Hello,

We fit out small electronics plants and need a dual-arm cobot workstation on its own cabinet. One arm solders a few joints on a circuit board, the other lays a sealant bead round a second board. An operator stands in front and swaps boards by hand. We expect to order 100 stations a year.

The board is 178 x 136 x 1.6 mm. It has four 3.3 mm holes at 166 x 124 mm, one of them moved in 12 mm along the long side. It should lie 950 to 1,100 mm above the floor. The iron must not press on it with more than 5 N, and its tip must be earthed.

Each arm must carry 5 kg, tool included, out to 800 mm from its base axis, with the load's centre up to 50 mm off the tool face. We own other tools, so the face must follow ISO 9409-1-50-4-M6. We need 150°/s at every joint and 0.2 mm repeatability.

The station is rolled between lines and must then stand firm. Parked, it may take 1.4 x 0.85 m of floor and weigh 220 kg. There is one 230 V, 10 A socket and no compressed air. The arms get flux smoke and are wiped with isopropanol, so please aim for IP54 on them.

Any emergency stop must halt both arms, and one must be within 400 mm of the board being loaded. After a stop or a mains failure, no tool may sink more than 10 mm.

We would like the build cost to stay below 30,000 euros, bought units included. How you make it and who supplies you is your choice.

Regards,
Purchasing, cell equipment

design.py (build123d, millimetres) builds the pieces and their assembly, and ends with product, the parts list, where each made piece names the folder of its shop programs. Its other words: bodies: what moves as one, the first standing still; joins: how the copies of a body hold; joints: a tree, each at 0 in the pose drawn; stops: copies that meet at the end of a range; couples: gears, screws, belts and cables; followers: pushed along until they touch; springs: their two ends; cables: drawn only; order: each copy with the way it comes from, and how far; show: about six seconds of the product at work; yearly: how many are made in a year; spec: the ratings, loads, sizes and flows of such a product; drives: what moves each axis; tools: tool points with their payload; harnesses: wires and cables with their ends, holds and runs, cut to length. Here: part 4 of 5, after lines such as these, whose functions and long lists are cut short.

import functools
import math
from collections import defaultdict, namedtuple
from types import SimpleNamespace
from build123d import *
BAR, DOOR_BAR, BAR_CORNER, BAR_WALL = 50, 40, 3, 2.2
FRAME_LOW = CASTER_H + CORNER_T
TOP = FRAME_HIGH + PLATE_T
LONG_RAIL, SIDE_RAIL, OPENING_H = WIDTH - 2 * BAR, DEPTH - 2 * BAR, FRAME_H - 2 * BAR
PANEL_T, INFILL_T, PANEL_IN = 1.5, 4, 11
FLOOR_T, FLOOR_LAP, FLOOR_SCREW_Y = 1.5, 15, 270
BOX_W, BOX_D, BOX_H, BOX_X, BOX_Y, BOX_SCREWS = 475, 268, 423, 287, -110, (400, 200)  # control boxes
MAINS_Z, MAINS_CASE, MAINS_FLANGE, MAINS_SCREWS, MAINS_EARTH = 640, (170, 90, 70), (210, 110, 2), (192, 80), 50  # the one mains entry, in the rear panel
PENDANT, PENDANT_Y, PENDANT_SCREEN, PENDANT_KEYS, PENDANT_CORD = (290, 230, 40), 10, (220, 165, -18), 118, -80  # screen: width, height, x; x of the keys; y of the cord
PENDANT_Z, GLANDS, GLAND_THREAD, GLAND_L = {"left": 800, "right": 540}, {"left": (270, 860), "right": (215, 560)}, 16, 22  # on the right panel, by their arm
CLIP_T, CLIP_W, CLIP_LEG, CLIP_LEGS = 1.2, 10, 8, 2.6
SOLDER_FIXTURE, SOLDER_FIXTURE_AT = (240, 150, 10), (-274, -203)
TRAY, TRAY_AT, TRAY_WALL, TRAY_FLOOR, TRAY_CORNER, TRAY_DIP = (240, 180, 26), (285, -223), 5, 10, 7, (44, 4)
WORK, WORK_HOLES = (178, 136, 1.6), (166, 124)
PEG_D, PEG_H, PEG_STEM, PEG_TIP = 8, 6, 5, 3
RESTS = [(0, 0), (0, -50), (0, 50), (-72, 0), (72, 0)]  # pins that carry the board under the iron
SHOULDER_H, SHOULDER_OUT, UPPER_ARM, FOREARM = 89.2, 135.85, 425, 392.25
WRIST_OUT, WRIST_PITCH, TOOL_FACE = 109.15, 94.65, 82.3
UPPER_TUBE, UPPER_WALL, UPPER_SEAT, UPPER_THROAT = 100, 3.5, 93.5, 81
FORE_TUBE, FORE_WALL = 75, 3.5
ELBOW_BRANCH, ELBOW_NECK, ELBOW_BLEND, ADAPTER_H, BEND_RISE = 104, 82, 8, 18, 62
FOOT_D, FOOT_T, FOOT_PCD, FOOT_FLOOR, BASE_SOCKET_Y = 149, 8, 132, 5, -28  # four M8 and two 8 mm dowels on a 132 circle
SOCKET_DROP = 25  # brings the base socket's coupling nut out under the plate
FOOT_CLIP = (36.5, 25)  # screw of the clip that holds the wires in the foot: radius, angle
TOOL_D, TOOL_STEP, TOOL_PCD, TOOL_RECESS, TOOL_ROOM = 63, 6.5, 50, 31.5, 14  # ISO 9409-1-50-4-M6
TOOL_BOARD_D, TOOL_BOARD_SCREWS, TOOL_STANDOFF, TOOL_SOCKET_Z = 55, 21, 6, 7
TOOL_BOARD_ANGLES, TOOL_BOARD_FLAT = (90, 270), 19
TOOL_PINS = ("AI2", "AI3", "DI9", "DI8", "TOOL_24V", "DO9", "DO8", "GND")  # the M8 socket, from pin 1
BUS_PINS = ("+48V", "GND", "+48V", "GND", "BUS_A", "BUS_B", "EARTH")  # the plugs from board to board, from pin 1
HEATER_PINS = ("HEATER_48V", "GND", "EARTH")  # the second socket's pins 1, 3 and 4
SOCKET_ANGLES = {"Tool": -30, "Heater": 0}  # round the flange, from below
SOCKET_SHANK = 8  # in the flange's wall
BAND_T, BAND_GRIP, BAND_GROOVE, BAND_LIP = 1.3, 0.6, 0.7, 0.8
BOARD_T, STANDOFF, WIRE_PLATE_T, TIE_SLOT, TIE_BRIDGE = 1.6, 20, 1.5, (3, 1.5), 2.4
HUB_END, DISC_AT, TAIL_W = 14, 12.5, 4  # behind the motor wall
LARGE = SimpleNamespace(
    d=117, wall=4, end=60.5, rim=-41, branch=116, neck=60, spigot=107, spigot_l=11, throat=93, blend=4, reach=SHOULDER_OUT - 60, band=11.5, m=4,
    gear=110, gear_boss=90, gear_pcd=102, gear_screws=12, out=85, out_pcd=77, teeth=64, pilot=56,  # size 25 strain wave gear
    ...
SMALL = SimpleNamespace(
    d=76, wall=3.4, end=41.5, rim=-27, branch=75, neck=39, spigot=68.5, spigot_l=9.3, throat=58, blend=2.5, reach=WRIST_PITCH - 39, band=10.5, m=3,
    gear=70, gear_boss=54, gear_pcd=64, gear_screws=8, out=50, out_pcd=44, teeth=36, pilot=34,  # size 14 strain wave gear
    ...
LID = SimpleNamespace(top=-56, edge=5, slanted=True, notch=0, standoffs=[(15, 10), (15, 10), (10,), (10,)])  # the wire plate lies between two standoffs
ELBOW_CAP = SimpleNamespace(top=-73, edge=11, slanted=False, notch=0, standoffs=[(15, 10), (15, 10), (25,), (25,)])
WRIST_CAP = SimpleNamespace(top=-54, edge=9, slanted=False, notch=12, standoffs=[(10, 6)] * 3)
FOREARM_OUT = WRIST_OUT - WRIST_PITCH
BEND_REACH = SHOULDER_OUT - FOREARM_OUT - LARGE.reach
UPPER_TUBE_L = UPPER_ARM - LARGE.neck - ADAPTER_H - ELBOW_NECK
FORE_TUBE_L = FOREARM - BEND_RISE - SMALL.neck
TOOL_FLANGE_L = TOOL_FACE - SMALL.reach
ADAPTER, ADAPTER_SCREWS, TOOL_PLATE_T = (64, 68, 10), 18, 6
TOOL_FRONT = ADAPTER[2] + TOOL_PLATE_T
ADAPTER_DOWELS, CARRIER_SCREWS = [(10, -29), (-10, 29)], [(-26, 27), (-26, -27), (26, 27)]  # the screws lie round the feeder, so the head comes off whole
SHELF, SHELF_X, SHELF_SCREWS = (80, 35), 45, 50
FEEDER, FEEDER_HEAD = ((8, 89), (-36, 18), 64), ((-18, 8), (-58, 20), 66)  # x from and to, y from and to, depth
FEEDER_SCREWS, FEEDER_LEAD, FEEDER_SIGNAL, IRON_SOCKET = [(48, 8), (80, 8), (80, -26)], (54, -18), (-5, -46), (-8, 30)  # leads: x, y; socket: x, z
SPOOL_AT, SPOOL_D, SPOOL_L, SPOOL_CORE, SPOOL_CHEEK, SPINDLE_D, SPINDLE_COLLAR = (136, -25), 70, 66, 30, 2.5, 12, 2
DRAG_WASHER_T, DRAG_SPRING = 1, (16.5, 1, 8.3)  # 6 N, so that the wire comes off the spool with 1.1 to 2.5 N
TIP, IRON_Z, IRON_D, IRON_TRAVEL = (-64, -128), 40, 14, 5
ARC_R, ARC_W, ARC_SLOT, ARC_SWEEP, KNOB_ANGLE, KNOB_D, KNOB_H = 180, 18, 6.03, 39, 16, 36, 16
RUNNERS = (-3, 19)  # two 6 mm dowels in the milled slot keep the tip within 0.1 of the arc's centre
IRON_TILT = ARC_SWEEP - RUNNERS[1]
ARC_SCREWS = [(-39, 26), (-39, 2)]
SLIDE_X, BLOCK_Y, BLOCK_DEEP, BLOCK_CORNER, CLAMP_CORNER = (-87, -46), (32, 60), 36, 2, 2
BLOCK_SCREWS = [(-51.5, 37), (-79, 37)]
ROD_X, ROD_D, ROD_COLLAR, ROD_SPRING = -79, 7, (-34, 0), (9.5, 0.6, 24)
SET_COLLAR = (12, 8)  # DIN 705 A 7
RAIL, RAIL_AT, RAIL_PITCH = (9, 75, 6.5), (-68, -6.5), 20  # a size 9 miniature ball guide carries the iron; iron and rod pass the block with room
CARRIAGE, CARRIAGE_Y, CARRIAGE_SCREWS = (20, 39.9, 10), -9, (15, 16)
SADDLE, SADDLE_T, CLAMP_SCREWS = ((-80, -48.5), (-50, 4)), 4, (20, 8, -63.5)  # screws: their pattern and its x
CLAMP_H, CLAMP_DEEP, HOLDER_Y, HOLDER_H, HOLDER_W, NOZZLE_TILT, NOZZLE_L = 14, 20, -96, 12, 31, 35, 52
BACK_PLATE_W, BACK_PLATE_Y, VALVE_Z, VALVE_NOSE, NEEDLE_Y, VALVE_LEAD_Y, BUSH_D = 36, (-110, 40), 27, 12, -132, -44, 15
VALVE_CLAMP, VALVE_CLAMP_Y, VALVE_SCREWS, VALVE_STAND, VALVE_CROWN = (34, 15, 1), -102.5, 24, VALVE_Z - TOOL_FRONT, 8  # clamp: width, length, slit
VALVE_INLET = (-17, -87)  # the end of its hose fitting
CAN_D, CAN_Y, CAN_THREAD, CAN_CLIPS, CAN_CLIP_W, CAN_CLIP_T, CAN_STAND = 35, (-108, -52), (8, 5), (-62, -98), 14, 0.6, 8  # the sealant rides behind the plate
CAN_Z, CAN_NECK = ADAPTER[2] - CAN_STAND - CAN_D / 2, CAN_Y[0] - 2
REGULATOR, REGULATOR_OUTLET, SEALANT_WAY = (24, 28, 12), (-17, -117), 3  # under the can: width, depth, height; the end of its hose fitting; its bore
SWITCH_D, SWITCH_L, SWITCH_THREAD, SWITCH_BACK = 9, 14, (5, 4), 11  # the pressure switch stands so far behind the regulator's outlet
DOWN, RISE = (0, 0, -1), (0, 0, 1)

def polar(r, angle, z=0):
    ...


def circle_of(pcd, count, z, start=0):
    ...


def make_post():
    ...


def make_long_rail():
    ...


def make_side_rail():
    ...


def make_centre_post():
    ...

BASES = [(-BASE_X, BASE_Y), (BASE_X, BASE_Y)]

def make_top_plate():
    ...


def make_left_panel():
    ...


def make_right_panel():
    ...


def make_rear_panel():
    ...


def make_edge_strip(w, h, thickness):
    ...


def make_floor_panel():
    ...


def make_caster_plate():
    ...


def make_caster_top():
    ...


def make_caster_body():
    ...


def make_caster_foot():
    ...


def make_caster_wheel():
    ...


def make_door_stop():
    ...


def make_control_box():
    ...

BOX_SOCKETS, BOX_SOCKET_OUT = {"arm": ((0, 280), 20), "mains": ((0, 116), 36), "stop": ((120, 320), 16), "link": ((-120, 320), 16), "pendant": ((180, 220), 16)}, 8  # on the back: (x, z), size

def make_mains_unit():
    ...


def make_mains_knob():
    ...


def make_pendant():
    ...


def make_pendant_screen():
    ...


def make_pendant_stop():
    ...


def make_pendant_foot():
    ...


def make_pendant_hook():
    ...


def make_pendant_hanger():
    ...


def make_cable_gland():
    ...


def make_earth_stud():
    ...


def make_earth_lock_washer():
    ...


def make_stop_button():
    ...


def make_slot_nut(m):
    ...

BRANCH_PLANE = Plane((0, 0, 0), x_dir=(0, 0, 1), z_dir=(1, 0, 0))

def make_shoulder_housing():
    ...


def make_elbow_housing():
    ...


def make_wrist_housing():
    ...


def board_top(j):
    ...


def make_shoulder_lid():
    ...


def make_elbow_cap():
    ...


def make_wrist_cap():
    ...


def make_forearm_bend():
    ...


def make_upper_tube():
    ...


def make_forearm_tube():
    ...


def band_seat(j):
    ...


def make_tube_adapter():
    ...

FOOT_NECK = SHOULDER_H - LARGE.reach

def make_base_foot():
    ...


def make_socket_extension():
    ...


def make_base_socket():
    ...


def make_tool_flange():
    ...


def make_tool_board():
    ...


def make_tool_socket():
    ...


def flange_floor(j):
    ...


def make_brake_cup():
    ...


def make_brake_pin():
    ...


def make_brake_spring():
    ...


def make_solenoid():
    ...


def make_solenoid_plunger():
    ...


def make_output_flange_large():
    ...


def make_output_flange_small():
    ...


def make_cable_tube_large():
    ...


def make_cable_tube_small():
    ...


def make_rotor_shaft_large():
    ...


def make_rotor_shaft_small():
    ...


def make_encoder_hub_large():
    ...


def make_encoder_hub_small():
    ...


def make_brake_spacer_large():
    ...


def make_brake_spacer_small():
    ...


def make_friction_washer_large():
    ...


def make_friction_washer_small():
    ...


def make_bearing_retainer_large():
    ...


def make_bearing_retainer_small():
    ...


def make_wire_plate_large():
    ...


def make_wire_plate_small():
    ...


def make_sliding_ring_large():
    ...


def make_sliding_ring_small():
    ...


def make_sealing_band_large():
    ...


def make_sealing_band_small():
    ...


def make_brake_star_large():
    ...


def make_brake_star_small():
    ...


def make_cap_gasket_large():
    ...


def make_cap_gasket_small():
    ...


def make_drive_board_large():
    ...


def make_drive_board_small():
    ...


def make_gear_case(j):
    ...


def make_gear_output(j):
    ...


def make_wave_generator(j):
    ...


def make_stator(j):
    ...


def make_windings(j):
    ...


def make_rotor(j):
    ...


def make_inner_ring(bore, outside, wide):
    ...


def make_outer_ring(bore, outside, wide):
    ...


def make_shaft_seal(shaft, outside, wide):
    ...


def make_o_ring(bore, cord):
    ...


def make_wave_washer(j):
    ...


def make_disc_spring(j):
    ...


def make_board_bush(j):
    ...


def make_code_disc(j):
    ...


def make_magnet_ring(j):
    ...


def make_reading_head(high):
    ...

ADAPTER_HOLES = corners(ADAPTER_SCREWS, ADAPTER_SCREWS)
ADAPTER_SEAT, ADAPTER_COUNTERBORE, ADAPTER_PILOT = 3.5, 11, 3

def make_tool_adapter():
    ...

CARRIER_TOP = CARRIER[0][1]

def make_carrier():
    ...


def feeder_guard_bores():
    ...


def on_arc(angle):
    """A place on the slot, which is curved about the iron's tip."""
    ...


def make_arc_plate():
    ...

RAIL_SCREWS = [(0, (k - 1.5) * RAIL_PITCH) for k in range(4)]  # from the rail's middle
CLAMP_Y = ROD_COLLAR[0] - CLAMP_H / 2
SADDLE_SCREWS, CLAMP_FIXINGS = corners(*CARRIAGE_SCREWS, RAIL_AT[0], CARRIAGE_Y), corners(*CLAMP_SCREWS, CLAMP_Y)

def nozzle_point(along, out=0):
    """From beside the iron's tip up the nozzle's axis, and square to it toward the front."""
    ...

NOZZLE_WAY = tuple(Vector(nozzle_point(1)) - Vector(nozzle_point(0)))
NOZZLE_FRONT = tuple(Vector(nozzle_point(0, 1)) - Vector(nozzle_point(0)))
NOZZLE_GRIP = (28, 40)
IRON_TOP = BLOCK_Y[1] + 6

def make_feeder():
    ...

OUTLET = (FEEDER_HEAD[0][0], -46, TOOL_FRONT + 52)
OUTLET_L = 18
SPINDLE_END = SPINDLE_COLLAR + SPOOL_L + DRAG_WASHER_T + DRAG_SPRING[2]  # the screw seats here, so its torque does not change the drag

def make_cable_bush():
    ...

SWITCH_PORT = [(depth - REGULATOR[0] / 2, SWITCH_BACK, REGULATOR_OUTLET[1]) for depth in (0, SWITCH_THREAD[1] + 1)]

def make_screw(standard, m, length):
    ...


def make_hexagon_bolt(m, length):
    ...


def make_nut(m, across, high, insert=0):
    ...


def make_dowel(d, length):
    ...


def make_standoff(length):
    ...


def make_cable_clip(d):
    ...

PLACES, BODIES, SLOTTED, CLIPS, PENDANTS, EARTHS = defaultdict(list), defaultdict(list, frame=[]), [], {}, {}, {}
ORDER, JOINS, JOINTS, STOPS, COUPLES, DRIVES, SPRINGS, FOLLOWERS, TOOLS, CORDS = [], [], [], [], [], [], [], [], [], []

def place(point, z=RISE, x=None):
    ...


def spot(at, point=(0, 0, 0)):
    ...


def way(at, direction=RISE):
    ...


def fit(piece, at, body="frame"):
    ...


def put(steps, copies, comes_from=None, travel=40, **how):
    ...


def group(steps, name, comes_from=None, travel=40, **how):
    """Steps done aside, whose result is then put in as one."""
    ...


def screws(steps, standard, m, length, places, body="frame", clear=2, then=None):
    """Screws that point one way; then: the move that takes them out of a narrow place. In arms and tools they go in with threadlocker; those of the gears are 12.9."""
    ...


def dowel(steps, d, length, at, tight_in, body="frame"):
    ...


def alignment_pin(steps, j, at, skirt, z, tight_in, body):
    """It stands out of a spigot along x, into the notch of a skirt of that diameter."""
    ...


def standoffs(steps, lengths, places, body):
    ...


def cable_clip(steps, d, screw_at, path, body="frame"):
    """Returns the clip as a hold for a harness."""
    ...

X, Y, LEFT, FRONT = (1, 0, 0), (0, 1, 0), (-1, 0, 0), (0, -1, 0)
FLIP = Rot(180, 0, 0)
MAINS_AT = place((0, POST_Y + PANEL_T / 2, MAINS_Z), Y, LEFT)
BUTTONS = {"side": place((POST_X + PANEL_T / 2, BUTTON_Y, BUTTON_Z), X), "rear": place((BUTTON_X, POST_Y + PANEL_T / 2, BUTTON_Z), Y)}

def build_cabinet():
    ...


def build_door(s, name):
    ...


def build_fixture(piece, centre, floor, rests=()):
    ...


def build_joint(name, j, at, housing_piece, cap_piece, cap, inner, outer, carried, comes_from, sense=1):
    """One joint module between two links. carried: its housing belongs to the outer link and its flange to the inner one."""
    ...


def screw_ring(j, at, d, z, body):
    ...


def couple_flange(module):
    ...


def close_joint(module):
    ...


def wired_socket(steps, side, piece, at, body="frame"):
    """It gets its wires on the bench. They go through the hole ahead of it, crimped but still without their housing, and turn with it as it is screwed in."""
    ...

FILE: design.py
def build_arm(side, base):
    shoulder, upper, fore, wrist1, wrist2, hand = (f"{side} {link}" for link in ("shoulder link", "upper arm", "forearm", "wrist 1 link", "wrist 2 link", "tool"))
    elbow_z, wrist_z = SHOULDER_H + UPPER_ARM, SHOULDER_H + UPPER_ARM + FOREARM
    for p in circle_of(FOOT_PCD, 2, -8.5):
        dowel(ORDER, 8, 16, base * Pos(*p), "Top plate-1")
    steps = group(ORDER, f"{side} foot", RISE)
    foot = put(steps, fit("Base foot", base))
    alignment_pin(steps, LARGE, base * Rot(0, 0, 90), band_seat(LARGE), FOOT_NECK + LARGE.spigot_l / 2, foot, "frame")
    lug = base * Rot(0, 0, FOOT_CLIP[1]) * Pos(FOOT_CLIP[0], 0, FOOT_FLOOR)
    anchor = cable_clip(steps, 4, lug, [[0, 0, 40]])
    screws(steps, "ISO7380", 4, 6, [lug * Pos(0, 0, CLIP_LEGS)], clear=30)
    put(steps, fit("Socket extension", base * Pos(0, BASE_SOCKET_Y, 0) * FLIP), DOWN)
    inlet_at = base * Pos(0, BASE_SOCKET_Y, -SOCKET_DROP) * FLIP
    inlet = wired_socket(steps, side, "Base socket", inlet_at)
    screws(ORDER, "ISO4762", 8, 20, [base * Pos(*p) for p in circle_of(FOOT_PCD, 4, FOOT_T, 45)])

    j1 = build_joint(f"{side} base", LARGE, base * place((0, 0, SHOULDER_H), DOWN, FRONT), "Shoulder housing", "Shoulder lid", LID, "frame", shoulder, True, RISE)
    couple_flange(j1)
    j2 = build_joint(f"{side} shoulder", LARGE, base * place((0, -SHOULDER_OUT, SHOULDER_H), Y, RISE), "Shoulder housing", "Shoulder lid", LID, shoulder, upper, True, FRONT)
    couple_flange(j2)
    at = j2.at * BRANCH_PLANE.offset(LARGE.neck).location
    adapter = put(ORDER, fit("Tube adapter", at, upper), RISE)
    alignment_pin(ORDER, LARGE, at, UPPER_TUBE, ADAPTER_H + LARGE.spigot_l / 2, adapter, upper)
    screw_ring(LARGE, at, band_seat(LARGE), LARGE.spigot_l / 2, upper)
    JOINS.append([put(ORDER, fit("Sealing band large", at * Pos(0, 0, BAND_LIP), upper), in_place="threaded"), adapter, "press"])  # stretched over the adapter
    at = at * Pos(0, 0, ADAPTER_H)
    put(ORDER, fit("Upper tube", at, upper), RISE)
    screw_ring(LARGE, at, UPPER_TUBE, LARGE.spigot_l / 2, upper)
    j3 = build_joint(f"{side} elbow", LARGE, base * place((0, -SHOULDER_OUT, elbow_z), Y, DOWN), "Elbow housing", "Elbow cap", ELBOW_CAP, upper, fore, False, RISE, -1)
    screw_ring(LARGE, at, UPPER_TUBE, UPPER_TUBE_L - LARGE.spigot_l / 2, upper)

    at = base * place((0, -FOREARM_OUT, elbow_z), RISE, FRONT)
    steps = group(ORDER, f"{side} forearm bend", Y)
    bend = put(steps, fit("Forearm bend", at, fore))
    alignment_pin(steps, LARGE, at * BRANCH_PLANE.location, band_seat(LARGE), BEND_REACH + LARGE.spigot_l / 2, bend, fore)
    alignment_pin(steps, SMALL, at, FORE_TUBE, BEND_RISE + SMALL.spigot_l / 2, bend, fore)
    couple_flange(j3)
    at = at * Pos(0, 0, BEND_RISE)
    put(ORDER, fit("Forearm tube", at, fore), RISE)
    screw_ring(SMALL, at, FORE_TUBE, SMALL.spigot_l / 2, fore)
    wrist = ("Wrist housing", "Wrist cap", WRIST_CAP)
    j4 = build_joint(f"{side} wrist 1", SMALL, base * place((0, -FOREARM_OUT, wrist_z), FRONT, DOWN), *wrist, fore, wrist1, False, RISE)
    screw_ring(SMALL, at, FORE_TUBE, FORE_TUBE_L - SMALL.spigot_l / 2, fore)
    j5 = build_joint(f"{side} wrist 2", SMALL, base * place((0, -WRIST_OUT, wrist_z), RISE, Y), *wrist, wrist1, wrist2, False, FRONT)
    couple_flange(j4)
    j6 = build_joint(f"{side} wrist 3", SMALL, base * place((0, -WRIST_OUT, wrist_z + WRIST_PITCH), FRONT, DOWN), *wrist, wrist2, hand, False, RISE)
    couple_flange(j5)

    at = j6.at * Pos(0, 0, SMALL.reach)
    steps = group(ORDER, f"{side} tool flange", FRONT)
    flange = put(steps, fit("Tool flange", at, hand))
    alignment_pin(steps, SMALL, at * Rot(0, 0, 180), band_seat(SMALL), -SMALL.spigot_l / 2, flange, hand)
    mouths = {use: at * place(polar(SMALL.branch / 2, a, TOOL_SOCKET_Z), polar(1, a)) for use, a in SOCKET_ANGLES.items()}
    sockets = {use: wired_socket(steps, side, f"{use} socket", mouth, hand) for use, mouth in mouths.items()}
    posts = [at * Pos(*polar(TOOL_BOARD_SCREWS, a, TOOL_ROOM)) * FLIP for a in TOOL_BOARD_ANGLES]
    standoffs(steps, [TOOL_STANDOFF] * len(posts), posts, hand)
    board = put(steps, fit("Tool board", at * Pos(0, 0, TOOL_ROOM - TOOL_STANDOFF) * FLIP, hand), Y)
    near, far = [p * Pos(0, 0, TOOL_STANDOFF + BOARD_T) for p in posts]
    screws(steps, "ISO7380", 3, 5, [near], hand)
    standoffs(steps, [TOOL_STANDOFF], [far], hand)
    lug = far * Pos(0, 0, TOOL_STANDOFF) * Rot(0, 0, 90)
    tool_clip = cable_clip(steps, 3, lug, [way(lug, (0, 0, 20))], hand)
    screws(steps, "ISO7380", 3, 6, [lug * Pos(0, 0, CLIP_LEGS)], hand)
    last = couple_flange(j6)
    modules = [j1, j2, j3, j4, j5, j6]
    for module in modules:
        close_joint(module)

    face = place(spot(j6.at, (0, 0, TOOL_FACE)), FRONT, X)
    dowel(ORDER, 6, 12, face * Pos(0, TOOL_PCD / 2, -6), flange, hand)
    adapter = put(ORDER, fit("Tool adapter", face, hand), FRONT)
    screws(ORDER, "ISO4762", 6, 10, [face * Pos(*p) for p in circle_of(TOOL_PCD, 4, ADAPTER_SEAT, 45)], hand)
    for p in ADAPTER_DOWELS:
        dowel(ORDER, 4, 12, face * Pos(*p, TOOL_FRONT - 13), adapter, hand)
    TOOLS.append({"on": flange, "at": spot(face), "payload_kg": 5})  # the arm's rating, which includes the tool: 2.2 kg or 0.6 kg here, and nothing else is carried
    return SimpleNamespace(side=side, base=base, anchor=anchor, inlet=inlet, inlet_at=inlet_at, modules=modules, flange_at=at, board=board, tool_clip=tool_clip,
                           sockets=sockets, mouths=mouths, face=face, hand=hand, last=last)


def build_iron_slide(head, at, hand, arc):
    tilt, back = "iron tilt", ADAPTER[2]
    steps = group(head, "iron slide", FRONT)
    slide = put(steps, fit("Slide plate", at * Pos(0, 0, back), tilt))
    runners = [dowel(steps, 6, 12, at * Pos(*on_arc(a), TOOL_FRONT) * FLIP, slide, tilt) for a in RUNNERS]
    track = at * Pos(*RAIL_AT, TOOL_FRONT)
    _, carriage = put(steps, [fit("Slide rail", track, tilt), fit("Slide carriage", at * Pos(RAIL_AT[0], CARRIAGE_Y, TOOL_FRONT), "iron")], FRONT)
    for places, shift in ((RAIL_SCREWS[:2], 18), (RAIL_SCREWS[2:], -13)):
        screws(steps, "ISO4762", 3, 8, [track * Pos(*p, RAIL[2] - 3.5) for p in places], tilt)
        steps[-1]["aside"] = {carriage: [0, 0, shift]}
    aside, seat = group(steps, "iron saddle", FRONT), TOOL_FRONT + CARRIAGE[2]
    put(aside, fit("Iron saddle", at * Pos(0, 0, seat), "iron"))
    put(aside, fit("Iron clamp", at, "iron"), FRONT)
    screws(aside, "ISO10642", 3, 10, [at * Pos(*p, seat) * FLIP for p in CLAMP_FIXINGS], "iron")
    screws(steps, "ISO10642", 3, 6, [at * Pos(*p, seat + SADDLE_T) for p in SADDLE_SCREWS], "iron")
    rod_at, nozzle = at * place((ROD_X, 0, IRON_Z), Y, X), at * place(nozzle_point(0), NOZZLE_WAY)
    put(steps, fit("Guide rod", rod_at, "iron"), RISE, 170)
    put(steps, fit("Set collar", rod_at * Pos(0, 0, ROD_COLLAR[1]), "iron"), RISE, 70)
    spring_y = ROD_COLLAR[1] + SET_COLLAR[1]
    spring = put(steps, fit("Iron spring", rod_at * Pos(0, 0, spring_y), tilt), RISE, 60)
    iron = put(steps, fit("Iron", at * place((TIP[0], 0, IRON_Z), Y), "iron"), RISE, 200)
    guide = put(steps, fit("Iron block", at, tilt), RISE)
    screws(steps, "ISO10642", 4, 12, [at * Pos(*p, back) * FLIP for p in BLOCK_SCREWS], tilt)
    clip = put(steps, fit("E-clip", rod_at * Pos(0, 0, BLOCK_Y[1]), "iron"), FRONT, 15)
    put(steps, fit("Nozzle holder", at, "iron"), DOWN)
    put(steps, fit("Nozzle", nozzle, "iron"), way(nozzle))
    for m, length, centre, out, d in ((4, 8, (TIP[0], CLAMP_Y, IRON_Z), X, IRON_D - 0.06), (4, 5, (ROD_X, CLAMP_Y, IRON_Z), LEFT, ROD_D - 0.05),
                                      (4, 4, (ROD_X, spring_y - SET_COLLAR[1] / 2, IRON_Z), LEFT, ROD_D - 0.05),
                                      (4, 5, (ROD_X, HOLDER_Y, IRON_Z), LEFT, ROD_D - 0.05), (3, 6, nozzle_point(sum(NOZZLE_GRIP) / 2), NOZZLE_FRONT, 3.96)):
        screws(steps, "ISO4026", m, length, [at * place(centre, out) * Pos(0, 0, d / 2 + length)], "iron")
    put(head, fit("Carriage bolt", at * Pos(*on_arc(KNOB_ANGLE), back - TOOL_PLATE_T) * Rot(0, 0, KNOB_ANGLE) * FLIP, tilt), Y)
    put(head, fit("Knob", at * Pos(*on_arc(KNOB_ANGLE), TOOL_FRONT), tilt), FRONT)  # it is slackened to tilt the iron; that turn has no joint
    JOINTS.append({"name": tilt, "type": "hinge", "on": hand, "moves": tilt, "at": spot(at, (*TIP, back)), "axis": FRONT, "range": [0, IRON_TILT], "holds_by": [slide, arc]})
    STOPS.extend({"joint": tilt, "at": end, "between": [runner, arc]} for end, runner in zip((0, IRON_TILT), runners))
    JOINTS.append({"name": "iron slide", "type": "slide", "on": tilt, "moves": "iron", "at": spot(at, (RAIL_AT[0], CARRIAGE_Y, TOOL_FRONT + RAIL[2] - 2)), "axis": RISE, "range": [0, IRON_TRAVEL]})
    STOPS.extend([{"joint": "iron slide", "at": 0, "between": [clip, guide]}, {"joint": "iron slide", "at": IRON_TRAVEL, "between": [iron, guide]}])
    SPRINGS.append({"copy": spring, "from": [tilt, spot(rod_at, (0, 0, BLOCK_Y[0]))], "to": ["iron", spot(rod_at, (0, 0, spring_y))]})


def build_soldering_head(arm):
    """It is built on the bench, and goes onto the adapter's two dowels as one."""
    at, hand, back = arm.face, arm.hand, ADAPTER[2]
    head = group(ORDER, "soldering head", FRONT)
    carrier = put(head, fit("Carrier", at * Pos(0, 0, back), hand))
    JOINS.append([put(head, fit("Cable bush", at * Pos(*FEEDER_LEAD, back), hand), Y), carrier, "press"])
    arc = put(head, fit("Arc plate", at * Pos(0, 0, back - TOOL_PLATE_T), hand), Y)
    screws(head, "ISO10642", 4, 12, [at * Pos(*p, TOOL_FRONT) for p in ARC_SCREWS], hand)
    feeder, *fittings = put(head, [fit("Feeder", at * Pos(0, 0, TOOL_FRONT), hand), fit("Feeder outlet", at * place(OUTLET, LEFT), hand),
                                   fit("Feeder lever", at * Pos(0, 0, TOOL_FRONT + FEEDER_HEAD[2]), hand)], FRONT)
    JOINS.extend([part, feeder, "press"] for part in fittings)  # as the feeder is sold
    screws(head, "ISO10642", 4, 12, [at * Pos(*p, back) * FLIP for p in FEEDER_SCREWS], hand)
    guard = at * place((SHELF_X, CARRIER_TOP, back + TOOL_PLATE_T / 2), Y, X)
    put(head, fit("Feeder guard", guard, hand), RISE)
    screws(head, "ISO10642", 3, 12, [guard * Pos(*b.at) for b in feeder_guard_bores()], hand)

    reel = at * Pos(*SPOOL_AT, TOOL_FRONT)
    put(head, fit("Spindle", reel, hand), FRONT)
    screws(head, "ISO10642", 6, 16, [reel * Pos(0, 0, -TOOL_PLATE_T) * FLIP], hand)
    spool, _ = put(head, [fit(piece, reel * Pos(0, 0, SPINDLE_COLLAR), "spool") for piece in ("Spool", "Solder coil")], FRONT, 90)
    washer = put(head, fit("Drag washer", reel * Pos(0, 0, SPINDLE_COLLAR + SPOOL_L), hand), FRONT)
    put(head, fit("Drag spring", reel * Pos(0, 0, SPINDLE_END - DRAG_SPRING[2]), hand), FRONT)
    put(head, fit("Spindle washer", reel * Pos(0, 0, SPINDLE_END), hand), FRONT)
    screws(head, "ISO7380", 6, 10, [reel * Pos(0, 0, SPINDLE_END + 1.6)], hand)
    JOINTS.append({"name": "spool", "type": "hinge", "on": hand, "moves": "spool", "at": spot(reel, (0, 0, SPOOL_L / 2)), "axis": FRONT, "holds_by": [washer, spool]})
    CORDS.append({"d": 1, "finish": "steel", "through": [[hand, spot(at, (x, SPOOL_AT[1] + SPOOL_D / 2 - 1, OUTLET[2])), LEFT] for x in (SPOOL_AT[0], FEEDER[0][1])]})  # solder wire
    build_iron_slide(head, at, hand, arc)
    screws(ORDER, "ISO7380", 5, 16, [at * Pos(*p, TOOL_FRONT) for p in CARRIER_SCREWS], hand)


def build_dispenser(arm):
    at, hand = arm.face, arm.hand
    steps = group(ORDER, "back plate", FRONT)
    plate = put(steps, fit("Back plate", at * Pos(0, 0, ADAPTER[2]), hand))
    clips = put(steps, [fit("Can clip", at * Pos(0, y, CAN_Z), hand) for y in CAN_CLIPS], Y)
    screws(steps, "ISO7380", 4, 6, [at * Pos(0, y, ADAPTER[2] - CAN_CLIP_T) * FLIP for y in CAN_CLIPS], hand)
    aside, can_at = group(steps, "sealant supply", Y), at * place((0, 0, CAN_Z), Y, X)
    put(aside, fit("Sealant regulator", can_at, hand))
    put(aside, fit("Pressure switch", can_at * place(SWITCH_PORT[0], LEFT), hand), LEFT)
    can = put(aside, fit("Sealant can", can_at, hand), RISE)  # it is changed with the tool turned clear of the wrist, as it is at work
    JOINS.extend([can, clip, "snap"] for clip in clips)
    screws(ORDER, "ISO10642", 4, 12, [at * Pos(*p, TOOL_FRONT) for p in ADAPTER_HOLES], hand)
    axis = at * place((0, 0, VALVE_Z), Y, X)
    steps = group(ORDER, "valve", FRONT)
    valve = put(steps, [fit(piece, axis, hand) for piece in ("Valve", "Valve coil", "Valve knob")])
    JOINS.append([put(steps, fit("Valve clamp", axis * Pos(0, 0, VALVE_CLAMP_Y - VALVE_CLAMP[1] / 2) * Rot(0, 0, 180), hand), DOWN), valve[0], "clamp"])
    screws(ORDER, "ISO4762", 4, 25, [at * Pos(s * VALVE_SCREWS / 2, VALVE_CLAMP_Y, VALVE_Z + VALVE_CROWN) for s in (-1, 1)], hand)


build_cabinet()
ARMS = [build_arm(side, Pos(*base, TOP)) for side, base in zip(("left", "right"), BASES)]
build_soldering_head(ARMS[0])
PLUGS = {(arm.side, use): put(ORDER, fit(piece, arm.mouths[use], arm.hand), way(arm.mouths[use]), 10)
         for arm, second in zip(ARMS, ("Heater plug", "Socket cap")) for use, piece in (("Heater", second), ("Tool", "Tool plug"))}
build_dispenser(ARMS[1])
build_fixture("Solder fixture", SOLDER_FIXTURE_AT, SOLDER_FIXTURE[2], RESTS)
build_fixture("Sealant fixture", TRAY_AT, TRAY_FLOOR)
build_door(-1, "left door")
build_door(1, "right door")


# ================================================================ wiring
HARNESSES = []
BUS_COLOURS = {"+48V": "red", "BUS_A": "white", "GND": "black", "BUS_B": "orange", "EARTH": "green"}  # in the order of the base socket's pins
DATA_PAIR = "AWG26 PTFE flex twisted pair"  # one turn in 15, without a jacket; a joint's turn changes that lay by a tenth
ARM_CABLE = "3x1.5 screened hybrid cable with a separately screened twisted pair"
EARTH_WIRE = "1.5 mm2 flex green-yellow"
KEYED = "by its way, through the tube or past the flat; both sockets carry the same nets, so a swap does no harm"
TOOL_COLOURS = ("white", "brown", "green", "yellow", "grey", "pink", "blue", "red")
LINK_PINS = ("STOP1_OUT", "STOP1_IN", "STOP2_OUT", "STOP2_IN", "ZONE_OUT", "ZONE_IN", "0V")  # a control box's link socket, from pin 1
PHASE_COLOURS = {"U": "brown", "V": "yellow", "W": "blue"}
HEATER_CORES = list(zip(HEATER_PINS, ("brown", "blue", "green"), (2.1, 2.1, 0.01)))
FREE = {"foot": 90, "base": 205, "shoulder": 210, "upper arm": 455, "forearm": 590, "wrist 1": 165, "wrist 2": 165, "wrist 3": 148, "motor large": 47, "motor small": 55,
        "J1 large": 27, "J2 large": 22, "J4 large": 18, "J1 small": 11, "J2 small": 13, "tool board": 25, "Tool socket": 45, "Heater socket": 45,
        "Feeder": 140, "Valve": 125, "Switch": 80, "heater": 165, "Iron": 180, "guide tube": 78, "sealant": 77, "arm cable low": 420, "arm cable high": 255, "mains": 540,
        "earth rear": 340, "earth side": 325, "earth rail": 320, "earth plate": 85, "earth door": 290, "stop link": 710,
        "side stop high": 560, "side stop low": 365, "rear stop high": 255, "rear stop low": 515,
        "left pendant low": 865, "left pendant in": 250, "right pendant in": 325, "left pendant": 1900, "right pendant": 1200}  # free lengths


def harness(name, first, last, run, dressed=False, **words):
    via = ["a", *run, "b"]
    HARNESSES.append({"name": name, "ends": {"a": first, "b": last}, "runs": [{"via": via, "dressed": True} if dressed else via], **words})


def terminal(copy, by, at, point, out, **words):
    return {"on": copy, "by": by, "at": spot(at, point), "out": way(at, out), **words}


def solder_cups(copy, at, depth, count, pcd):
    """The inner end of a panel socket, which is soldered while the socket lies alone on the bench."""
    return terminal(copy, "solder", at, (0, 0, -depth), DOWN, after=copy, pins={str(k): spot(at, p) for k, p in enumerate(circle_of(pcd, count, -depth), 1)})


Leg = namedtuple("Leg", "end stub hold way")  # one side of a bus lead: its plug, the slack stub to the hold that relieves it, and the way on from there


def tied_leg(module, ref, tie, arch, onward, **words):
    """Heights of arch are measured from the wire plate's back, the others from the joint's origin."""
    (x, y, heading), back = tie, board_top(module.j) - module.cap.standoffs[0][0] - WIRE_PLATE_T
    hold = {"tie": module.plate, "at": spot(module.at, (x, y, back - (2.4 if module.j is LARGE else 2))), "along": way(module.at, polar(1, heading))}
    stub = [FREE[f"{ref} {module.j.name}"], *[spot(module.at, (u, v, back - h)) for u, v, h in arch]]
    return Leg({"board": module.board, "ref": ref, "keyed": KEYED, **words}, stub, hold, [spot(module.at, p) for p in onward])


def through_tube(module, ref="J1"):
    """From a drive board through the hollow shaft."""
    j, top = module.j, board_top(module.j)
    arch, mouth = ([(25, 0, 7)] if ref == "J1" else [], (2, 0, top - 12)) if j is LARGE else ([], (0, 1.5, top - 9))
    return tied_leg(module, ref, j.ties[0], arch, [mouth, (0, 0, top), (0, 0, j.seat), (0, 0, flange_floor(j) + 2)], fitted_in_place=True)


def through_branch(module):
    """From its second plug past the board's flat and the motor into the branch."""
    j, top = module.j, board_top(module.j)
    arch, onward = (([(26, 22.5, 7)], [(46, 18, top - 10), (46, 14, top), (48, 10, -24), (51, 5, -12), (57, 1, -3), (65, 0, 0)]) if j is LARGE
                    else ([], [(30, 0, top - 8), (31, 0, top), (32, 0, -13), (36, 0, -3.5), (43, 0, 0)]))
    return tied_leg(module, "J2", j.ties[1], arch, onward)


def wire_motor(module, after):
    j, top, (hole, r, angle) = module.j, board_top(module.j), module.j.lead
    arch = [(47, -17, top + 6), (47, -18, top - 5)] if j is LARGE else [(30, 11, top + 6), (29.5, 11, top - 2), (22, 8, top - 4)]
    size, amps, phases = ("AWG16 PTFE", 9, "UVW") if j is LARGE else ("AWG20 PTFE", 2.6, "UWV")
    lead = terminal(module.windings, "lead", module.at, polar(j.stator / 2 - j.stator_rim - 1.5, angle, j.stack_z - j.coil), DOWN, row=way(module.at, polar(1, angle + 90)), pitch=hole / 4)
    points = [spot(module.at, p) for p in (polar(r, angle, j.wall_back), *arch)]
    harness(f"{module.name} motor", lead, {"board": module.board, "ref": "J3", "fitted_in_place": True}, [FREE[f"motor {j.name}"], *points], dressed=True, after=after,
            wires=[[phase, f"a.{k}", f"b.{k}", f"{size} {PHASE_COLOURS[phase]}", amps] for k, phase in enumerate(phases, 1)])


def wire_arm(arm):
    """48 V on doubled wires, the twisted data pair and earth go from board to board. Each lead is held on both sides of its joint, so no plug bears twist or pull;
    between the holds the fine wires lie side by side in a loose braid, which keeps them off the turning tube."""
    j1, j2, j3, j4, j5, j6 = arm.modules
    inlet = solder_cups(arm.inlet, arm.inlet_at, FOOT_FLOOR, len(BUS_COLOURS), 6)
    coil = [spot(arm.base, polar(r, angle, z)) for r, angle, z in ((28, 270, 5), (28, 290, 14), (28, 330, 12), (25, 70, 9), (20, 115, 9), (11, 150, 11), (2, 160, 18))]
    foot = Leg(inlet, [FREE["foot"], *coil[:3]], arm.anchor | {"after": arm.inlet}, coil[3:])
    elbow = through_tube(j3, "J4")  # the fused outlet for the wrists' thinner wires
    elbow.way.extend(spot(j3.at, p) for p in ((0, 0, 90), (-12, 0, 112), (-45, 0, SHOULDER_OUT - FOREARM_OUT)))
    tool = Leg({"board": arm.board, "ref": "J1", "after": arm.board}, [FREE["tool board"]], arm.tool_clip | {"after": arm.tool_clip["by"]},
               [spot(arm.flange_at, p) for p in ((12, -8, -2), (12, 1, -2), (4, 2, -3))])
    for name, first, last, power, amps in (
            ("base", foot, through_tube(j1), "AWG20", 10), ("shoulder", through_branch(j1), through_tube(j2), "AWG20", 10),
            ("upper arm", through_branch(j2), through_branch(j3), "AWG20", 10), ("forearm", elbow, through_branch(j4), "AWG24", 5),
            ("wrist 1", through_tube(j4), through_branch(j5), "AWG24", 5), ("wrist 2", through_tube(j5), through_branch(j6), "AWG24", 5),
            ("wrist 3", through_tube(j6), tool, "AWG24", 3)):
        kinds = {"+48V": f"{power} PTFE flex", "GND": f"{power} PTFE flex", "BUS_A": DATA_PAIR, "BUS_B": DATA_PAIR, "EARTH": "AWG26 PTFE flex"}
        wires = [[f"WRIST_48V>{net}" if first is elbow and net == "+48V" else net, f"a.{list(BUS_COLOURS).index(net) + 1 if first is foot else k}", f"b.{k}",
                  f"{kinds[net]} {BUS_COLOURS[net]}", amps / 2 if k < 5 else 0.05] for k, net in enumerate(BUS_PINS, 1)]
        HARNESSES.append({"name": f"{arm.side} {name} bus", "after": arm.last, "ends": {"a": first.end, "b": last.end}, "holds": {"near": first.hold, "far": last.hold}, "wires": wires,
                          "runs": [["a", *first.stub, "near"], {"via": ["near", FREE[name], *first.way, *last.way[::-1], "far"], "cover": "braid"}, ["b", *last.stub, "far"]]})
    for module in arm.modules:
        wire_motor(module, module.last)
    # The sockets' wires reach 25 out of the flange to take their housing, and are folded beside the board once it is plugged.
    slack = {"Tool": [(21, -13, 4), (18, -18, -2), (20, -14, -6.5), (23, -7, -6), (23, -3, 0)], "Heater": [(24.5, 3, 10), (22.5, 13, 9.5), (21.5, 15, 2), (23, 9, -1), (23, 1, 2)]}
    HARNESSES.append({"name": f"{arm.side} tool sockets", "after": arm.board,
                      "ends": {"b": {"board": arm.board, "ref": "J2", "fitted_in_place": True},
                               **{use: solder_cups(arm.sockets[use], arm.mouths[use], SOCKET_SHANK, len(pins), 3.6) for use, pins in (("Tool", TOOL_PINS), ("Heater", HEATER_PINS))}},
                      "runs": [{"via": [use, FREE[f"{use} socket"], *[spot(arm.flange_at, p) for p in points], "b"], "dressed": True} for use, points in slack.items()],
                      "wires": [[net, f"Tool.{k}", f"b.{len(HEATER_PINS) + k}", f"AWG26 PTFE {colour}", 0.05 if net[:2] in ("AI", "DI") else 0.6] for k, (net, colour) in enumerate(zip(TOOL_PINS, TOOL_COLOURS), 1)]
                      + [[net, f"Heater.{k}", f"b.{k}", f"AWG22 PTFE {colour}", amps] for k, (net, colour, amps) in enumerate(HEATER_CORES, 1)]})


def cable(kind, d, *cores):
    return [{"kind": kind, "d": d, "from": "a", "to": "b", "cores": [[net, str(k), str(k), colour, amps] for k, (net, colour, amps) in enumerate(cores, 1)]}]


def wire_tools():
    def plug(arm, use, by):
        return terminal(arm.sockets[use], by, arm.mouths[use], (0, 0, 32), RISE, drawn=PLUGS[arm.side, use])

    def tool_cable(to, d, **amps):
        cores = [[net, str(TOOL_PINS.index(net) + 1), str(k), TOOL_COLOURS[TOOL_PINS.index(net)], amps[net]] for k, net in enumerate(amps, 1)]
        return {"kind": f"{len(cores)}x0.14 grey cable", "d": d, "from": "a", "to": to, "cores": cores}

    behind = TOOL_SOCKET_Z - TOOL_FLANGE_L
    at = ARMS[0].face
    loop = [(-48, -72, behind), (-64, -64, -14), (-58, -46, -6), (-35, -44, -2), (-15, -44, -1)]
    harness("feeder cable", plug(ARMS[0], "Tool", "M8 8"), terminal("Feeder-1", "lead", at, (*FEEDER_SIGNAL, TOOL_FRONT), DOWN),
            [FREE["Feeder"], *[spot(at, p) for p in loop]], cables=[tool_cable("b", 4.2, TOOL_24V=0.35, GND=0.35, DO8=0.05, DI8=0.05, DO9=0.05, AI2=0.05)])
    loop = [(8, -88, behind), (27, -96, behind), (46, -88, behind), (54, -60, behind), (54, -27, -10)]
    harness("heater cable", plug(ARMS[0], "Heater", "M8 3"), terminal("Feeder-1", "lead", at, (*FEEDER_LEAD, TOOL_FRONT), DOWN),
            [FREE["heater"], *[spot(at, p) for p in loop]], cables=cable("3x0.34 grey cable", 4.2, *HEATER_CORES))
    harness("iron lead", terminal("Iron-1", "lead", at, (TIP[0], IRON_TOP - 2.5, IRON_Z + 3), RISE),
            terminal("Feeder-1", "M8 5", at, (IRON_SOCKET[0], FEEDER_HEAD[1][1], IRON_SOCKET[1]), Y, exit=way(at)),
            [FREE["Iron"], *[spot(at, p) for p in ((-60, 56, 70), (-38, 42, 85), (-14, 38, 74))]],
            cables=cable("5x0.25 white silicone cable", 4.2, ("HEAT+", "red", 2.1), ("HEAT-", "black", 2.1), ("TIP+", "yellow", 0.01), ("TIP-", "white", 0.01), ("EARTH", "green", 0.01)))
    harness("solder guide tube", terminal("Feeder outlet-1", "fitting", at, (OUTLET[0] - OUTLET_L, *OUTLET[1:]), LEFT), terminal("Nozzle-1", "fitting", at, nozzle_point(NOZZLE_L), NOZZLE_WAY),
            [FREE["guide tube"]], cables=[{"kind": "white PTFE hose 3x1.5", "d": 3, "from": "a", "to": "b"}])
    at, switch = ARMS[1].face, (-REGULATOR[0] / 2 - SWITCH_L, REGULATOR_OUTLET[1], CAN_Z - SWITCH_BACK)
    loops = {"Valve": [(-46, -75, -10), (-48, -66, 12), (-34, -48, 25)], "Switch": [(-48, -88, -24), (-44, -111, -26)]}
    HARNESSES.append({"name": "valve cable",
                      "ends": {"a": plug(ARMS[1], "Tool", "M8 8"), "Valve": terminal("Valve coil-1", "lead", at, (-10, VALVE_LEAD_Y, VALVE_Z), LEFT),
                               "Switch": terminal("Pressure switch-1", "lead", at, switch, LEFT)},
                      "runs": [["a", FREE[unit], *[spot(at, p) for p in loop], unit] for unit, loop in loops.items()],
                      "cables": [tool_cable("Valve", 3, TOOL_24V=0.33, DO8=0.33), tool_cable("Switch", 3, TOOL_24V=0.01, DI8=0.01)]})
    harness("sealant hose", terminal("Sealant regulator-1", "fitting", at, (*REGULATOR_OUTLET, CAN_Z), LEFT), terminal("Valve-1", "fitting", at, (*VALVE_INLET, VALVE_Z), LEFT),
            [FREE["sealant"]], cables=[{"kind": "white PTFE hose 4x3", "d": 4, "from": "a", "to": "b"}])


def wire_cabinet():
    def box_socket(s, name, by):
        (x, z), _ = BOX_SOCKETS[name]
        return terminal(f"Control box-{1 if s < 0 else 2}", by, Pos(s * BOX_X, BOX_Y, FRAME_LOW + BAR + FLOOR_T), (x, BOX_D / 2 + BOX_SOCKET_OUT, z), Y)

    def earth(s, name, out):
        copy, at, washer = EARTHS[s, name]
        return {"on": copy, "by": "ring M6", "at": spot(at), "out": list(out), "row": way(at), "after": washer}

    channels = [(net, colour, 0.02) for net, colour in (("STOP1_OUT", "brown"), ("STOP1_IN", "white"), ("STOP2_OUT", "blue"), ("STOP2_IN", "black"))]
    for s, arm in zip((-1, 1), ARMS):
        harness(f"{arm.side} arm cable", box_socket(s, "arm", "M12 power 5"), terminal(arm.inlet, "M12 power 5", arm.inlet_at, (0, 0, 14), RISE),
                [FREE["arm cable low"], "clip", FREE["arm cable high"]], holds={"clip": CLIPS[arm.side]},
                cables=cable(ARM_CABLE, 10, *[(net, f"{colour} 0.5 mm2" if net.startswith("BUS") else colour, 10 if net in ("+48V", "GND") else 0.05) for net, colour in BUS_COLOURS.items()]))
        outlet = terminal("Mains unit-1", "C13", MAINS_AT, (-s * MAINS_CASE[0] / 2, 0, -MAINS_CASE[2] / 2 - 5), (-s, 0, 0))
        harness(f"{arm.side} mains", box_socket(s, "mains", "C13"), outlet, [FREE["mains"], [s * 250, 200, 320], [s * 200, 280, 560]],
                cables=cable("3x1.0 cable", 6.8, ("L", "brown", 2.6), ("N", "blue", 2.6), ("PE", "green-yellow", 0)))
        rings = {name: earth(s, name, out) for name, out in (("mains", (s, 0, 0)), ("rear", RISE), ("side", Y), ("rail", DOWN), ("plate", (s, 0, 0)))}
        chain = list(zip(rings, list(rings)[1:]))
        HARNESSES.append({"name": f"{arm.side} earth", "ends": rings, "runs": [[a, FREE[f"earth {b}"], b] for a, b in chain], "wires": [["PE", f"{a}.1", f"{b}.1", EARTH_WIRE] for a, b in chain]})
        harness(f"{arm.side} door earth", earth(s, "rail front", DOWN), earth(s, "door", RISE), [FREE["earth door"]], wires=[["PE", "a.1", "b.1", EARTH_WIRE]])
        pendant, name, (y, z) = PENDANTS[arm.side], f"{arm.side} pendant", GLANDS[arm.side]
        inside, holds, low, front = ([FREE["left pendant low"], [100, 230, 420], [400, 290, 480], "clip"], {"clip": CLIPS["pendant"]}, 95, -190) if s < 0 else ([], {}, 140, -160)
        hanging = [[640, y, z - 70], [615, y, low + 130], [612, (y + front) / 2, low], [610, front, low + 130], [610, front, PENDANT_Z[arm.side] + PENDANT_CORD - 60]]
        harness(name, box_socket(s, "pendant", "M12 8") | {"fitted_in_place": True, "keyed": "by its coding"}, terminal(pendant.copy, "lead", pendant.at, (-PENDANT[0] / 2, PENDANT_CORD, PENDANT[2] / 2), LEFT),
                [*inside, FREE[f"{name} in"], "gland", FREE[name], *hanging], holds=holds | {"gland": pendant.gland},
                cables=cable("8x0.14 screened grey cable", 6, *channels, ("+24V", "red", 0.5), ("0V", "violet", 0.5), ("DATA_A", "grey", 0.02), ("DATA_B", "pink", 0.02)))
    for k, (name, s, high, low) in enumerate((("side", 1, [[450, -200, 882], [480, 0, 850], [560, 155, 770]], [[540, 170, 580], [440, 140, 480]]),
                                              ("rear", -1, [[-405, 215, 850], [-420, 290, 770]], [[-400, 270, 600], [-200, 180, 470]])), 1):
        harness(f"{name} stop button", terminal(f"Stop button-{k}", "M12 4", BUTTONS[name], (0, 0, -38), DOWN), box_socket(s, "stop", "M12 4"),
                [FREE[f"{name} stop high"], *high, "clip", FREE[f"{name} stop low"], *low], holds={"clip": CLIPS[name]}, cables=cable("4x0.34 cable", 5, *channels))
    crossed = [[f"{LINK_PINS[a - 1]}>{LINK_PINS[b - 1]}", str(a), str(b), TOOL_COLOURS[a - 1], 0.02] for out in (1, 3, 5) for a, b in ((out, out + 1), (out + 1, out))]
    harness("stop link", box_socket(1, "link", "M12 8"), box_socket(-1, "link", "M12 8"), [FREE["stop link"], [110, 150, 500], [-350, 150, 500]],
            cables=[{"kind": "7x0.25 crossover cable", "d": 6, "from": "a", "to": "b", "cores": [*crossed, [LINK_PINS[6], "7", "7", TOOL_COLOURS[6], 0.06]]}])


for robot in ARMS:
    wire_arm(robot)
wire_tools()
wire_cabinet()


# ================================================================ at work: the left arm solders two joints while the right one lays a bead round its board
def pose(side, tip, target):
    """The six angles that bring a tool's tip, pointing down, to a place over the plate; the elbow is up and the wrist hangs."""
    s, (base_x, base_y) = (1, BASES[0]) if side == "left" else (-1, BASES[1])
    x, y, h = target[0] - tip[0] - base_x, target[1] + TOOL_FACE + tip[2] - base_y, target[2] - tip[1] + WRIST_PITCH - SHOULDER_H
    r = math.sqrt(x * x + y * y - WRIST_OUT ** 2)
    turn = math.atan2(y, x) - math.atan2(-WRIST_OUT, s * r)
    elbow = math.acos((r * r + h * h - UPPER_ARM ** 2 - FOREARM ** 2) / (2 * UPPER_ARM * FOREARM))
    lean = math.atan2(r, h) - math.atan2(FOREARM * math.sin(elbow), UPPER_ARM + FOREARM * math.cos(elbow))
    angles = {"base": turn, "shoulder": -s * lean, "elbow": -s * elbow, "wrist 1": -s * (math.pi - lean - elbow), "wrist 2": turn, "wrist 3": s * math.pi}
    return {f"{side} {axis}": round(math.degrees(angle), 2) for axis, angle in angles.items()}


def both(seconds, iron, needle, **more):
    """Places are measured from the middle of each workpiece's top."""
    tops = (*SOLDER_FIXTURE_AT, SOLDER_FIXTURE[2] + PEG_H + WORK[2]), (*TRAY_AT, TRAY_FLOOR + PEG_H + WORK[2])
    left, right = (tuple(Vector(top) + Vector(offset)) for top, offset in zip(tops, (iron, needle)))
    return {"move": pose("left", (*TIP, IRON_Z), left) | pose("right", (0, NEEDLE_Y, VALVE_Z), right) | more, "seconds": seconds}

BEAD = [(-70, -50), (0, -50), (70, -50), (70, 0), (70, 50), (0, 50), (-70, 50), (-70, 0), (-70, -50)]
SOLDERING = [(-50, -30, 0), (-50, -30, -3), (-50, -30, 0), (-50, -30, 25), (45, 25, 25), (45, 25, 0), (45, 25, -3), (45, 25, 0), (45, 25, 25)]  # below 0 the iron's slide gives
APPROACH = both(1.4, (*SOLDERING[0][:2], 60), (*BEAD[0], 60))
SHOW = [{"move": {joint: angle for joint, angle in APPROACH["move"].items() if joint.endswith("base")}, "seconds": 0.9},  # the arms turn apart before they lean
        APPROACH,
        *[both(0.4, (x, y, z + 0.4), (*bead, 2), **{"iron slide": max(-z, 0), "spool": 5 * k}) for k, ((x, y, z), bead) in enumerate(zip(SOLDERING, BEAD))],
        both(0.8, (0, 60, 250), (0, 60, 250))]

if __name__ == "__main__":
    def copies(piece, shape):
        return [at * shape for at in PLACES[piece]]

    assembly = Compound(children=[
        *copies("Long rail", make_long_rail()),  # Long rail
        *copies("Button screw M8x20", make_screw("ISO7380", 8, 20)),  # Button screw M8x20
        *copies("Side rail", make_side_rail()),  # Side rail
        *copies("Centre post", make_centre_post()),  # Centre post
        *copies("Slot nut M6", make_slot_nut(6)),  # Slot nut M6
        *copies("Door stop", make_door_stop()),  # Door stop
        *copies("Button screw M6x12", make_screw("ISO7380", 6, 12)),  # Button screw M6x12
        *copies("Rear panel", make_rear_panel()),  # Rear panel
        *copies("Earth stud", make_earth_stud()),  # Earth stud
        *copies("Earth lock washer", make_earth_lock_washer()),  # Earth lock washer
        *copies("Nut M6", make_nut(6, 10, 5.2)),  # Nut M6
        *copies("Rear edge strip", make_edge_strip(LONG_RAIL, OPENING_H, PANEL_T)),  # Rear edge strip
        *copies("Post", make_post()),  # Post
        *copies("Floor panel", make_floor_panel()),  # Floor panel
        *copies("Control box", make_control_box()),  # Control box
        *copies("Left panel", make_left_panel()),  # Left panel
        *copies("Side edge strip", make_edge_strip(SIDE_RAIL, OPENING_H, PANEL_T)),  # Side edge strip
        *copies("Right panel", make_right_panel()),  # Right panel
        *copies("Stop button", make_stop_button()),  # Stop button
        *copies("Stop button nut", make_nut(22, 27, 5)),  # Stop button nut
        *copies("Mains unit", make_mains_unit()),  # Mains unit
        *copies("Mains knob", make_mains_knob()),  # Mains knob
        *copies("Pendant", make_pendant()),  # Pendant
        *copies("Pendant screen", make_pendant_screen()),  # Pendant screen
        *copies("Pendant stop", make_pendant_stop()),  # Pendant stop
        *copies("Pendant foot", make_pendant_foot()),  # Pendant foot
        *copies("Pendant hook", make_pendant_hook()),  # Pendant hook
        *copies("Pendant hanger", make_pendant_hanger()),  # Pendant hanger
        *copies("Button screw M4x8", make_screw("ISO7380", 4, 8)),  # Button screw M4x8
        *copies("Cable gland", make_cable_gland()),  # Cable gland
        *copies("Gland nut", make_nut(GLAND_THREAD, 22, 5)),  # Gland nut
        *copies("Cable clip 6", make_cable_clip(6)),  # Cable clip 6
        *copies("Cable clip 10", make_cable_clip(10)),  # Cable clip 10
        *copies("Button screw M4x10", make_screw("ISO7380", 4, 10)),  # Button screw M4x10
        *copies("Nut M4", make_nut(4, 7, 3.2)),  # Nut M4
        *copies("Cable clip 5", make_cable_clip(5)),  # Cable clip 5
        *copies("Slot nut M8", make_slot_nut(8)),  # Slot nut M8
        *copies("Caster plate", make_caster_plate()),  # Caster plate
        *copies("Sunk screw M8x25", make_screw("ISO10642", 8, 25)),  # Sunk screw M8x25
        *copies("Sunk screw M8x20", make_screw("ISO10642", 8, 20)),  # Sunk screw M8x20
        *copies("Caster top", make_caster_top()),  # Caster top
        *copies("Caster body", make_caster_body()),  # Caster body
        *copies("Caster foot", make_caster_foot()),  # Caster foot
        *copies("Caster wheel", make_caster_wheel()),  # Caster wheel
        *copies("Hexagon bolt M6x12", make_hexagon_bolt(6, 12)),  # Hexagon bolt M6x12
        *copies("Top plate", make_top_plate()),  # Top plate
        *copies("Button screw M6x10", make_screw("ISO7380", 6, 10)),  # Button screw M6x10
        *copies("Cap screw M8x18", make_screw("ISO4762", 8, 18)),  # Cap screw M8x18
        *copies("Dowel 8x16", make_dowel(8, 16)),  # Dowel 8x16
        *copies("Base foot", make_base_foot()),  # Base foot
        *copies("Cable clip 3", make_cable_clip(3)),  # Cable clip 3
        *copies("Button screw M4x6", make_screw("ISO7380", 4, 6)),  # Button screw M4x6
        *copies("Base socket", make_base_socket()),  # Base socket
        *copies("Socket extension", make_socket_extension()),  # Socket extension
        *copies("Cable clip 4", make_cable_clip(4)),  # Cable clip 4
        *copies("Dowel 4x8", make_dowel(4, 8)),  # Dowel 4x8
        *copies("Dowel 3x8", make_dowel(3, 8)),  # Dowel 3x8
        *copies("Cap screw M8x20", make_screw("ISO4762", 8, 20)),  # Cap screw M8x20
        *copies("Shoulder housing", make_shoulder_housing()),  # Shoulder housing
        *copies("Bearing inner ring large", make_inner_ring(*LARGE.bearing)),  # Bearing inner ring large
        *copies("Bearing outer ring large", make_outer_ring(*LARGE.bearing)),  # Bearing outer ring large
        *copies("Stator large", make_stator(LARGE)),  # Stator large
        *copies("Windings large", make_windings(LARGE)),  # Windings large
        *copies("Rotor shaft large", make_rotor_shaft_large()),  # Rotor shaft large
        *copies("Rotor large", make_rotor(LARGE)),  # Rotor large
        *copies("Gear case large", make_gear_case(LARGE)),  # Gear case large
        *copies("Gear output large", make_gear_output(LARGE)),  # Gear output large
        *copies("Wave generator large", make_wave_generator(LARGE)),  # Wave generator large
        *copies("Shaft seal large", make_shaft_seal(*LARGE.seal)),  # Shaft seal large
        *copies("Cap screw M4x35", make_screw("ISO4762", 4, 35)),  # Cap screw M4x35
        *copies("Sliding ring large", make_sliding_ring_large()),  # Sliding ring large
        *copies("Output flange large", make_output_flange_large()),  # Output flange large
        *copies("Wave washer large", make_wave_washer(LARGE)),  # Wave washer large
        *copies("O-ring large", make_o_ring(LARGE.pilot - 2.5, 1.5)),  # O-ring large
        *copies("Cap screw M4x12", make_screw("ISO4762", 4, 12)),  # Cap screw M4x12
        *copies("Cable tube large", make_cable_tube_large()),  # Cable tube large
        *copies("Brake star large", make_brake_star_large()),  # Brake star large
        *copies("Bearing retainer large", make_bearing_retainer_large()),  # Bearing retainer large
        *copies("Brake spacer large", make_brake_spacer_large()),  # Brake spacer large
        *copies("Friction washer large", make_friction_washer_large()),  # Friction washer large
        *copies("Wire plate large", make_wire_plate_large()),  # Wire plate large
        *copies("Magnetic head large", make_reading_head(1.9)),  # Magnetic head large
        *copies("Disc spring large", make_disc_spring(LARGE)),  # Disc spring large
        *copies("Encoder hub large", make_encoder_hub_large()),  # Encoder hub large
        *copies("Code disc large", make_code_disc(LARGE)),  # Code disc large
        *copies("Tail inner ring large", make_inner_ring(LARGE.tube, LARGE.tail, TAIL_W)),  # Tail inner ring large
        *copies("Tail outer ring large", make_outer_ring(LARGE.tube, LARGE.tail, TAIL_W)),  # Tail outer ring large
        *copies("Magnet ring large", make_magnet_ring(LARGE)),  # Magnet ring large
        *copies("Standoff M3x20", make_standoff(20)),  # Standoff M3x20
        *copies("Drive board large", make_drive_board_large()),  # Drive board large
        *copies("Optical head", make_reading_head(5.5)),  # Optical head
        *copies("Board bush large", make_board_bush(LARGE)),  # Board bush large
        *copies("Solenoid", make_solenoid()),  # Solenoid
        *copies("Solenoid plunger", make_solenoid_plunger()),  # Solenoid plunger
        *copies("Brake spring", make_brake_spring()),  # Brake spring
        *copies("Brake pin", make_brake_pin()),  # Brake pin
        *copies("Brake cup", make_brake_cup()),  # Brake cup
        *copies("Set screw M2x6", make_screw("ISO4026", 2, 6)),  # Set screw M2x6
        *copies("Standoff M3x25", make_standoff(25)),  # Standoff M3x25
        *copies("Standoff M3x10", make_standoff(10)),  # Standoff M3x10
        *copies("Sunk screw M4x10", make_screw("ISO10642", 4, 10)),  # Sunk screw M4x10
        *copies("Sealing band large", make_sealing_band_large()),  # Sealing band large
        *copies("Tube adapter", make_tube_adapter()),  # Tube adapter
        *copies("Upper tube", make_upper_tube()),  # Upper tube
        *copies("Elbow housing", make_elbow_housing()),  # Elbow housing
        *copies("Forearm bend", make_forearm_bend()),  # Forearm bend
        *copies("Forearm tube", make_forearm_tube()),  # Forearm tube
        *copies("Sunk screw M3x8", make_screw("ISO10642", 3, 8)),  # Sunk screw M3x8
        *copies("Wrist housing", make_wrist_housing()),  # Wrist housing
        *copies("Bearing inner ring small", make_inner_ring(*SMALL.bearing)),  # Bearing inner ring small
        *copies("Bearing outer ring small", make_outer_ring(*SMALL.bearing)),  # Bearing outer ring small
        *copies("Stator small", make_stator(SMALL)),  # Stator small
        *copies("Windings small", make_windings(SMALL)),  # Windings small
        *copies("Rotor shaft small", make_rotor_shaft_small()),  # Rotor shaft small
        *copies("Rotor small", make_rotor(SMALL)),  # Rotor small
        *copies("Gear case small", make_gear_case(SMALL)),  # Gear case small
        *copies("Gear output small", make_gear_output(SMALL)),  # Gear output small
        *copies("Wave generator small", make_wave_generator(SMALL)),  # Wave generator small
        *copies("Shaft seal small", make_shaft_seal(*SMALL.seal)),  # Shaft seal small
        *copies("Cap screw M3x25", make_screw("ISO4762", 3, 25)),  # Cap screw M3x25
        *copies("Sliding ring small", make_sliding_ring_small()),  # Sliding ring small
        *copies("Output flange small", make_output_flange_small()),  # Output flange small
        *copies("Wave washer small", make_wave_washer(SMALL)),  # Wave washer small
        *copies("O-ring small", make_o_ring(SMALL.pilot - 2.5, 1.5)),  # O-ring small
        *copies("Cap screw M3x10", make_screw("ISO4762", 3, 10)),  # Cap screw M3x10
        *copies("Cable tube small", make_cable_tube_small()),  # Cable tube small
        *copies("Brake star small", make_brake_star_small()),  # Brake star small
        *copies("Bearing retainer small", make_bearing_retainer_small()),  # Bearing retainer small
        *copies("Brake spacer small", make_brake_spacer_small()),  # Brake spacer small
        *copies("Friction washer small", make_friction_washer_small()),  # Friction washer small
        *copies("Wire plate small", make_wire_plate_small()),  # Wire plate small
        *copies("Magnetic head small", make_reading_head(1.9)),  # Magnetic head small
        *copies("Disc spring small", make_disc_spring(SMALL)),  # Disc spring small
        *copies("Encoder hub small", make_encoder_hub_small()),  # Encoder hub small
        *copies("Code disc small", make_code_disc(SMALL)),  # Code disc small
        *copies("Tail inner ring small", make_inner_ring(SMALL.tube, SMALL.tail, TAIL_W)),  # Tail inner ring small
        *copies("Tail outer ring small", make_outer_ring(SMALL.tube, SMALL.tail, TAIL_W)),  # Tail outer ring small
        *copies("Magnet ring small", make_magnet_ring(SMALL)),  # Magnet ring small
        *copies("Drive board small", make_drive_board_small()),  # Drive board small
        *copies("Board bush small", make_board_bush(SMALL)),  # Board bush small
        *copies("Standoff M3x15", make_standoff(15)),  # Standoff M3x15
        *copies("Sealing band small", make_sealing_band_small()),  # Sealing band small
        *copies("Tool flange", make_tool_flange()),  # Tool flange
        *copies("Tool socket", make_tool_socket()),  # Tool socket
        *copies("Standoff M3x6", make_standoff(6)),  # Standoff M3x6
        *copies("Tool board", make_tool_board()),  # Tool board
        *copies("Button screw M3x5", make_screw("ISO7380", 3, 5)),  # Button screw M3x5
        *copies("Cap gasket large", make_cap_gasket_large()),  # Cap gasket large
        *copies("Shoulder lid", make_shoulder_lid()),  # Shoulder lid
        *copies("Button screw M3x6", make_screw("ISO7380", 3, 6)),  # Button screw M3x6
        *copies("Elbow cap", make_elbow_cap()),  # Elbow cap
        *copies("Cap gasket small", make_cap_gasket_small()),  # Cap gasket small
        *copies("Wrist cap", make_wrist_cap()),  # Wrist cap
        *copies("Dowel 6x12", make_dowel(6, 12)),  # Dowel 6x12
        *copies("Tool adapter", make_tool_adapter()),  # Tool adapter
        *copies("Cap screw M6x10", make_screw("ISO4762", 6, 10)),  # Cap screw M6x10
        *copies("Carrier", make_carrier()),  # Carrier
        *copies("Cable bush", make_cable_bush()),  # Cable bush
        *copies("Arc plate", make_arc_plate()),  # Arc plate
        *copies("Sunk screw M4x12", make_screw("ISO10642", 4, 12)),  # Sunk screw M4x12
        *copies("Feeder", make_feeder()),  # Feeder
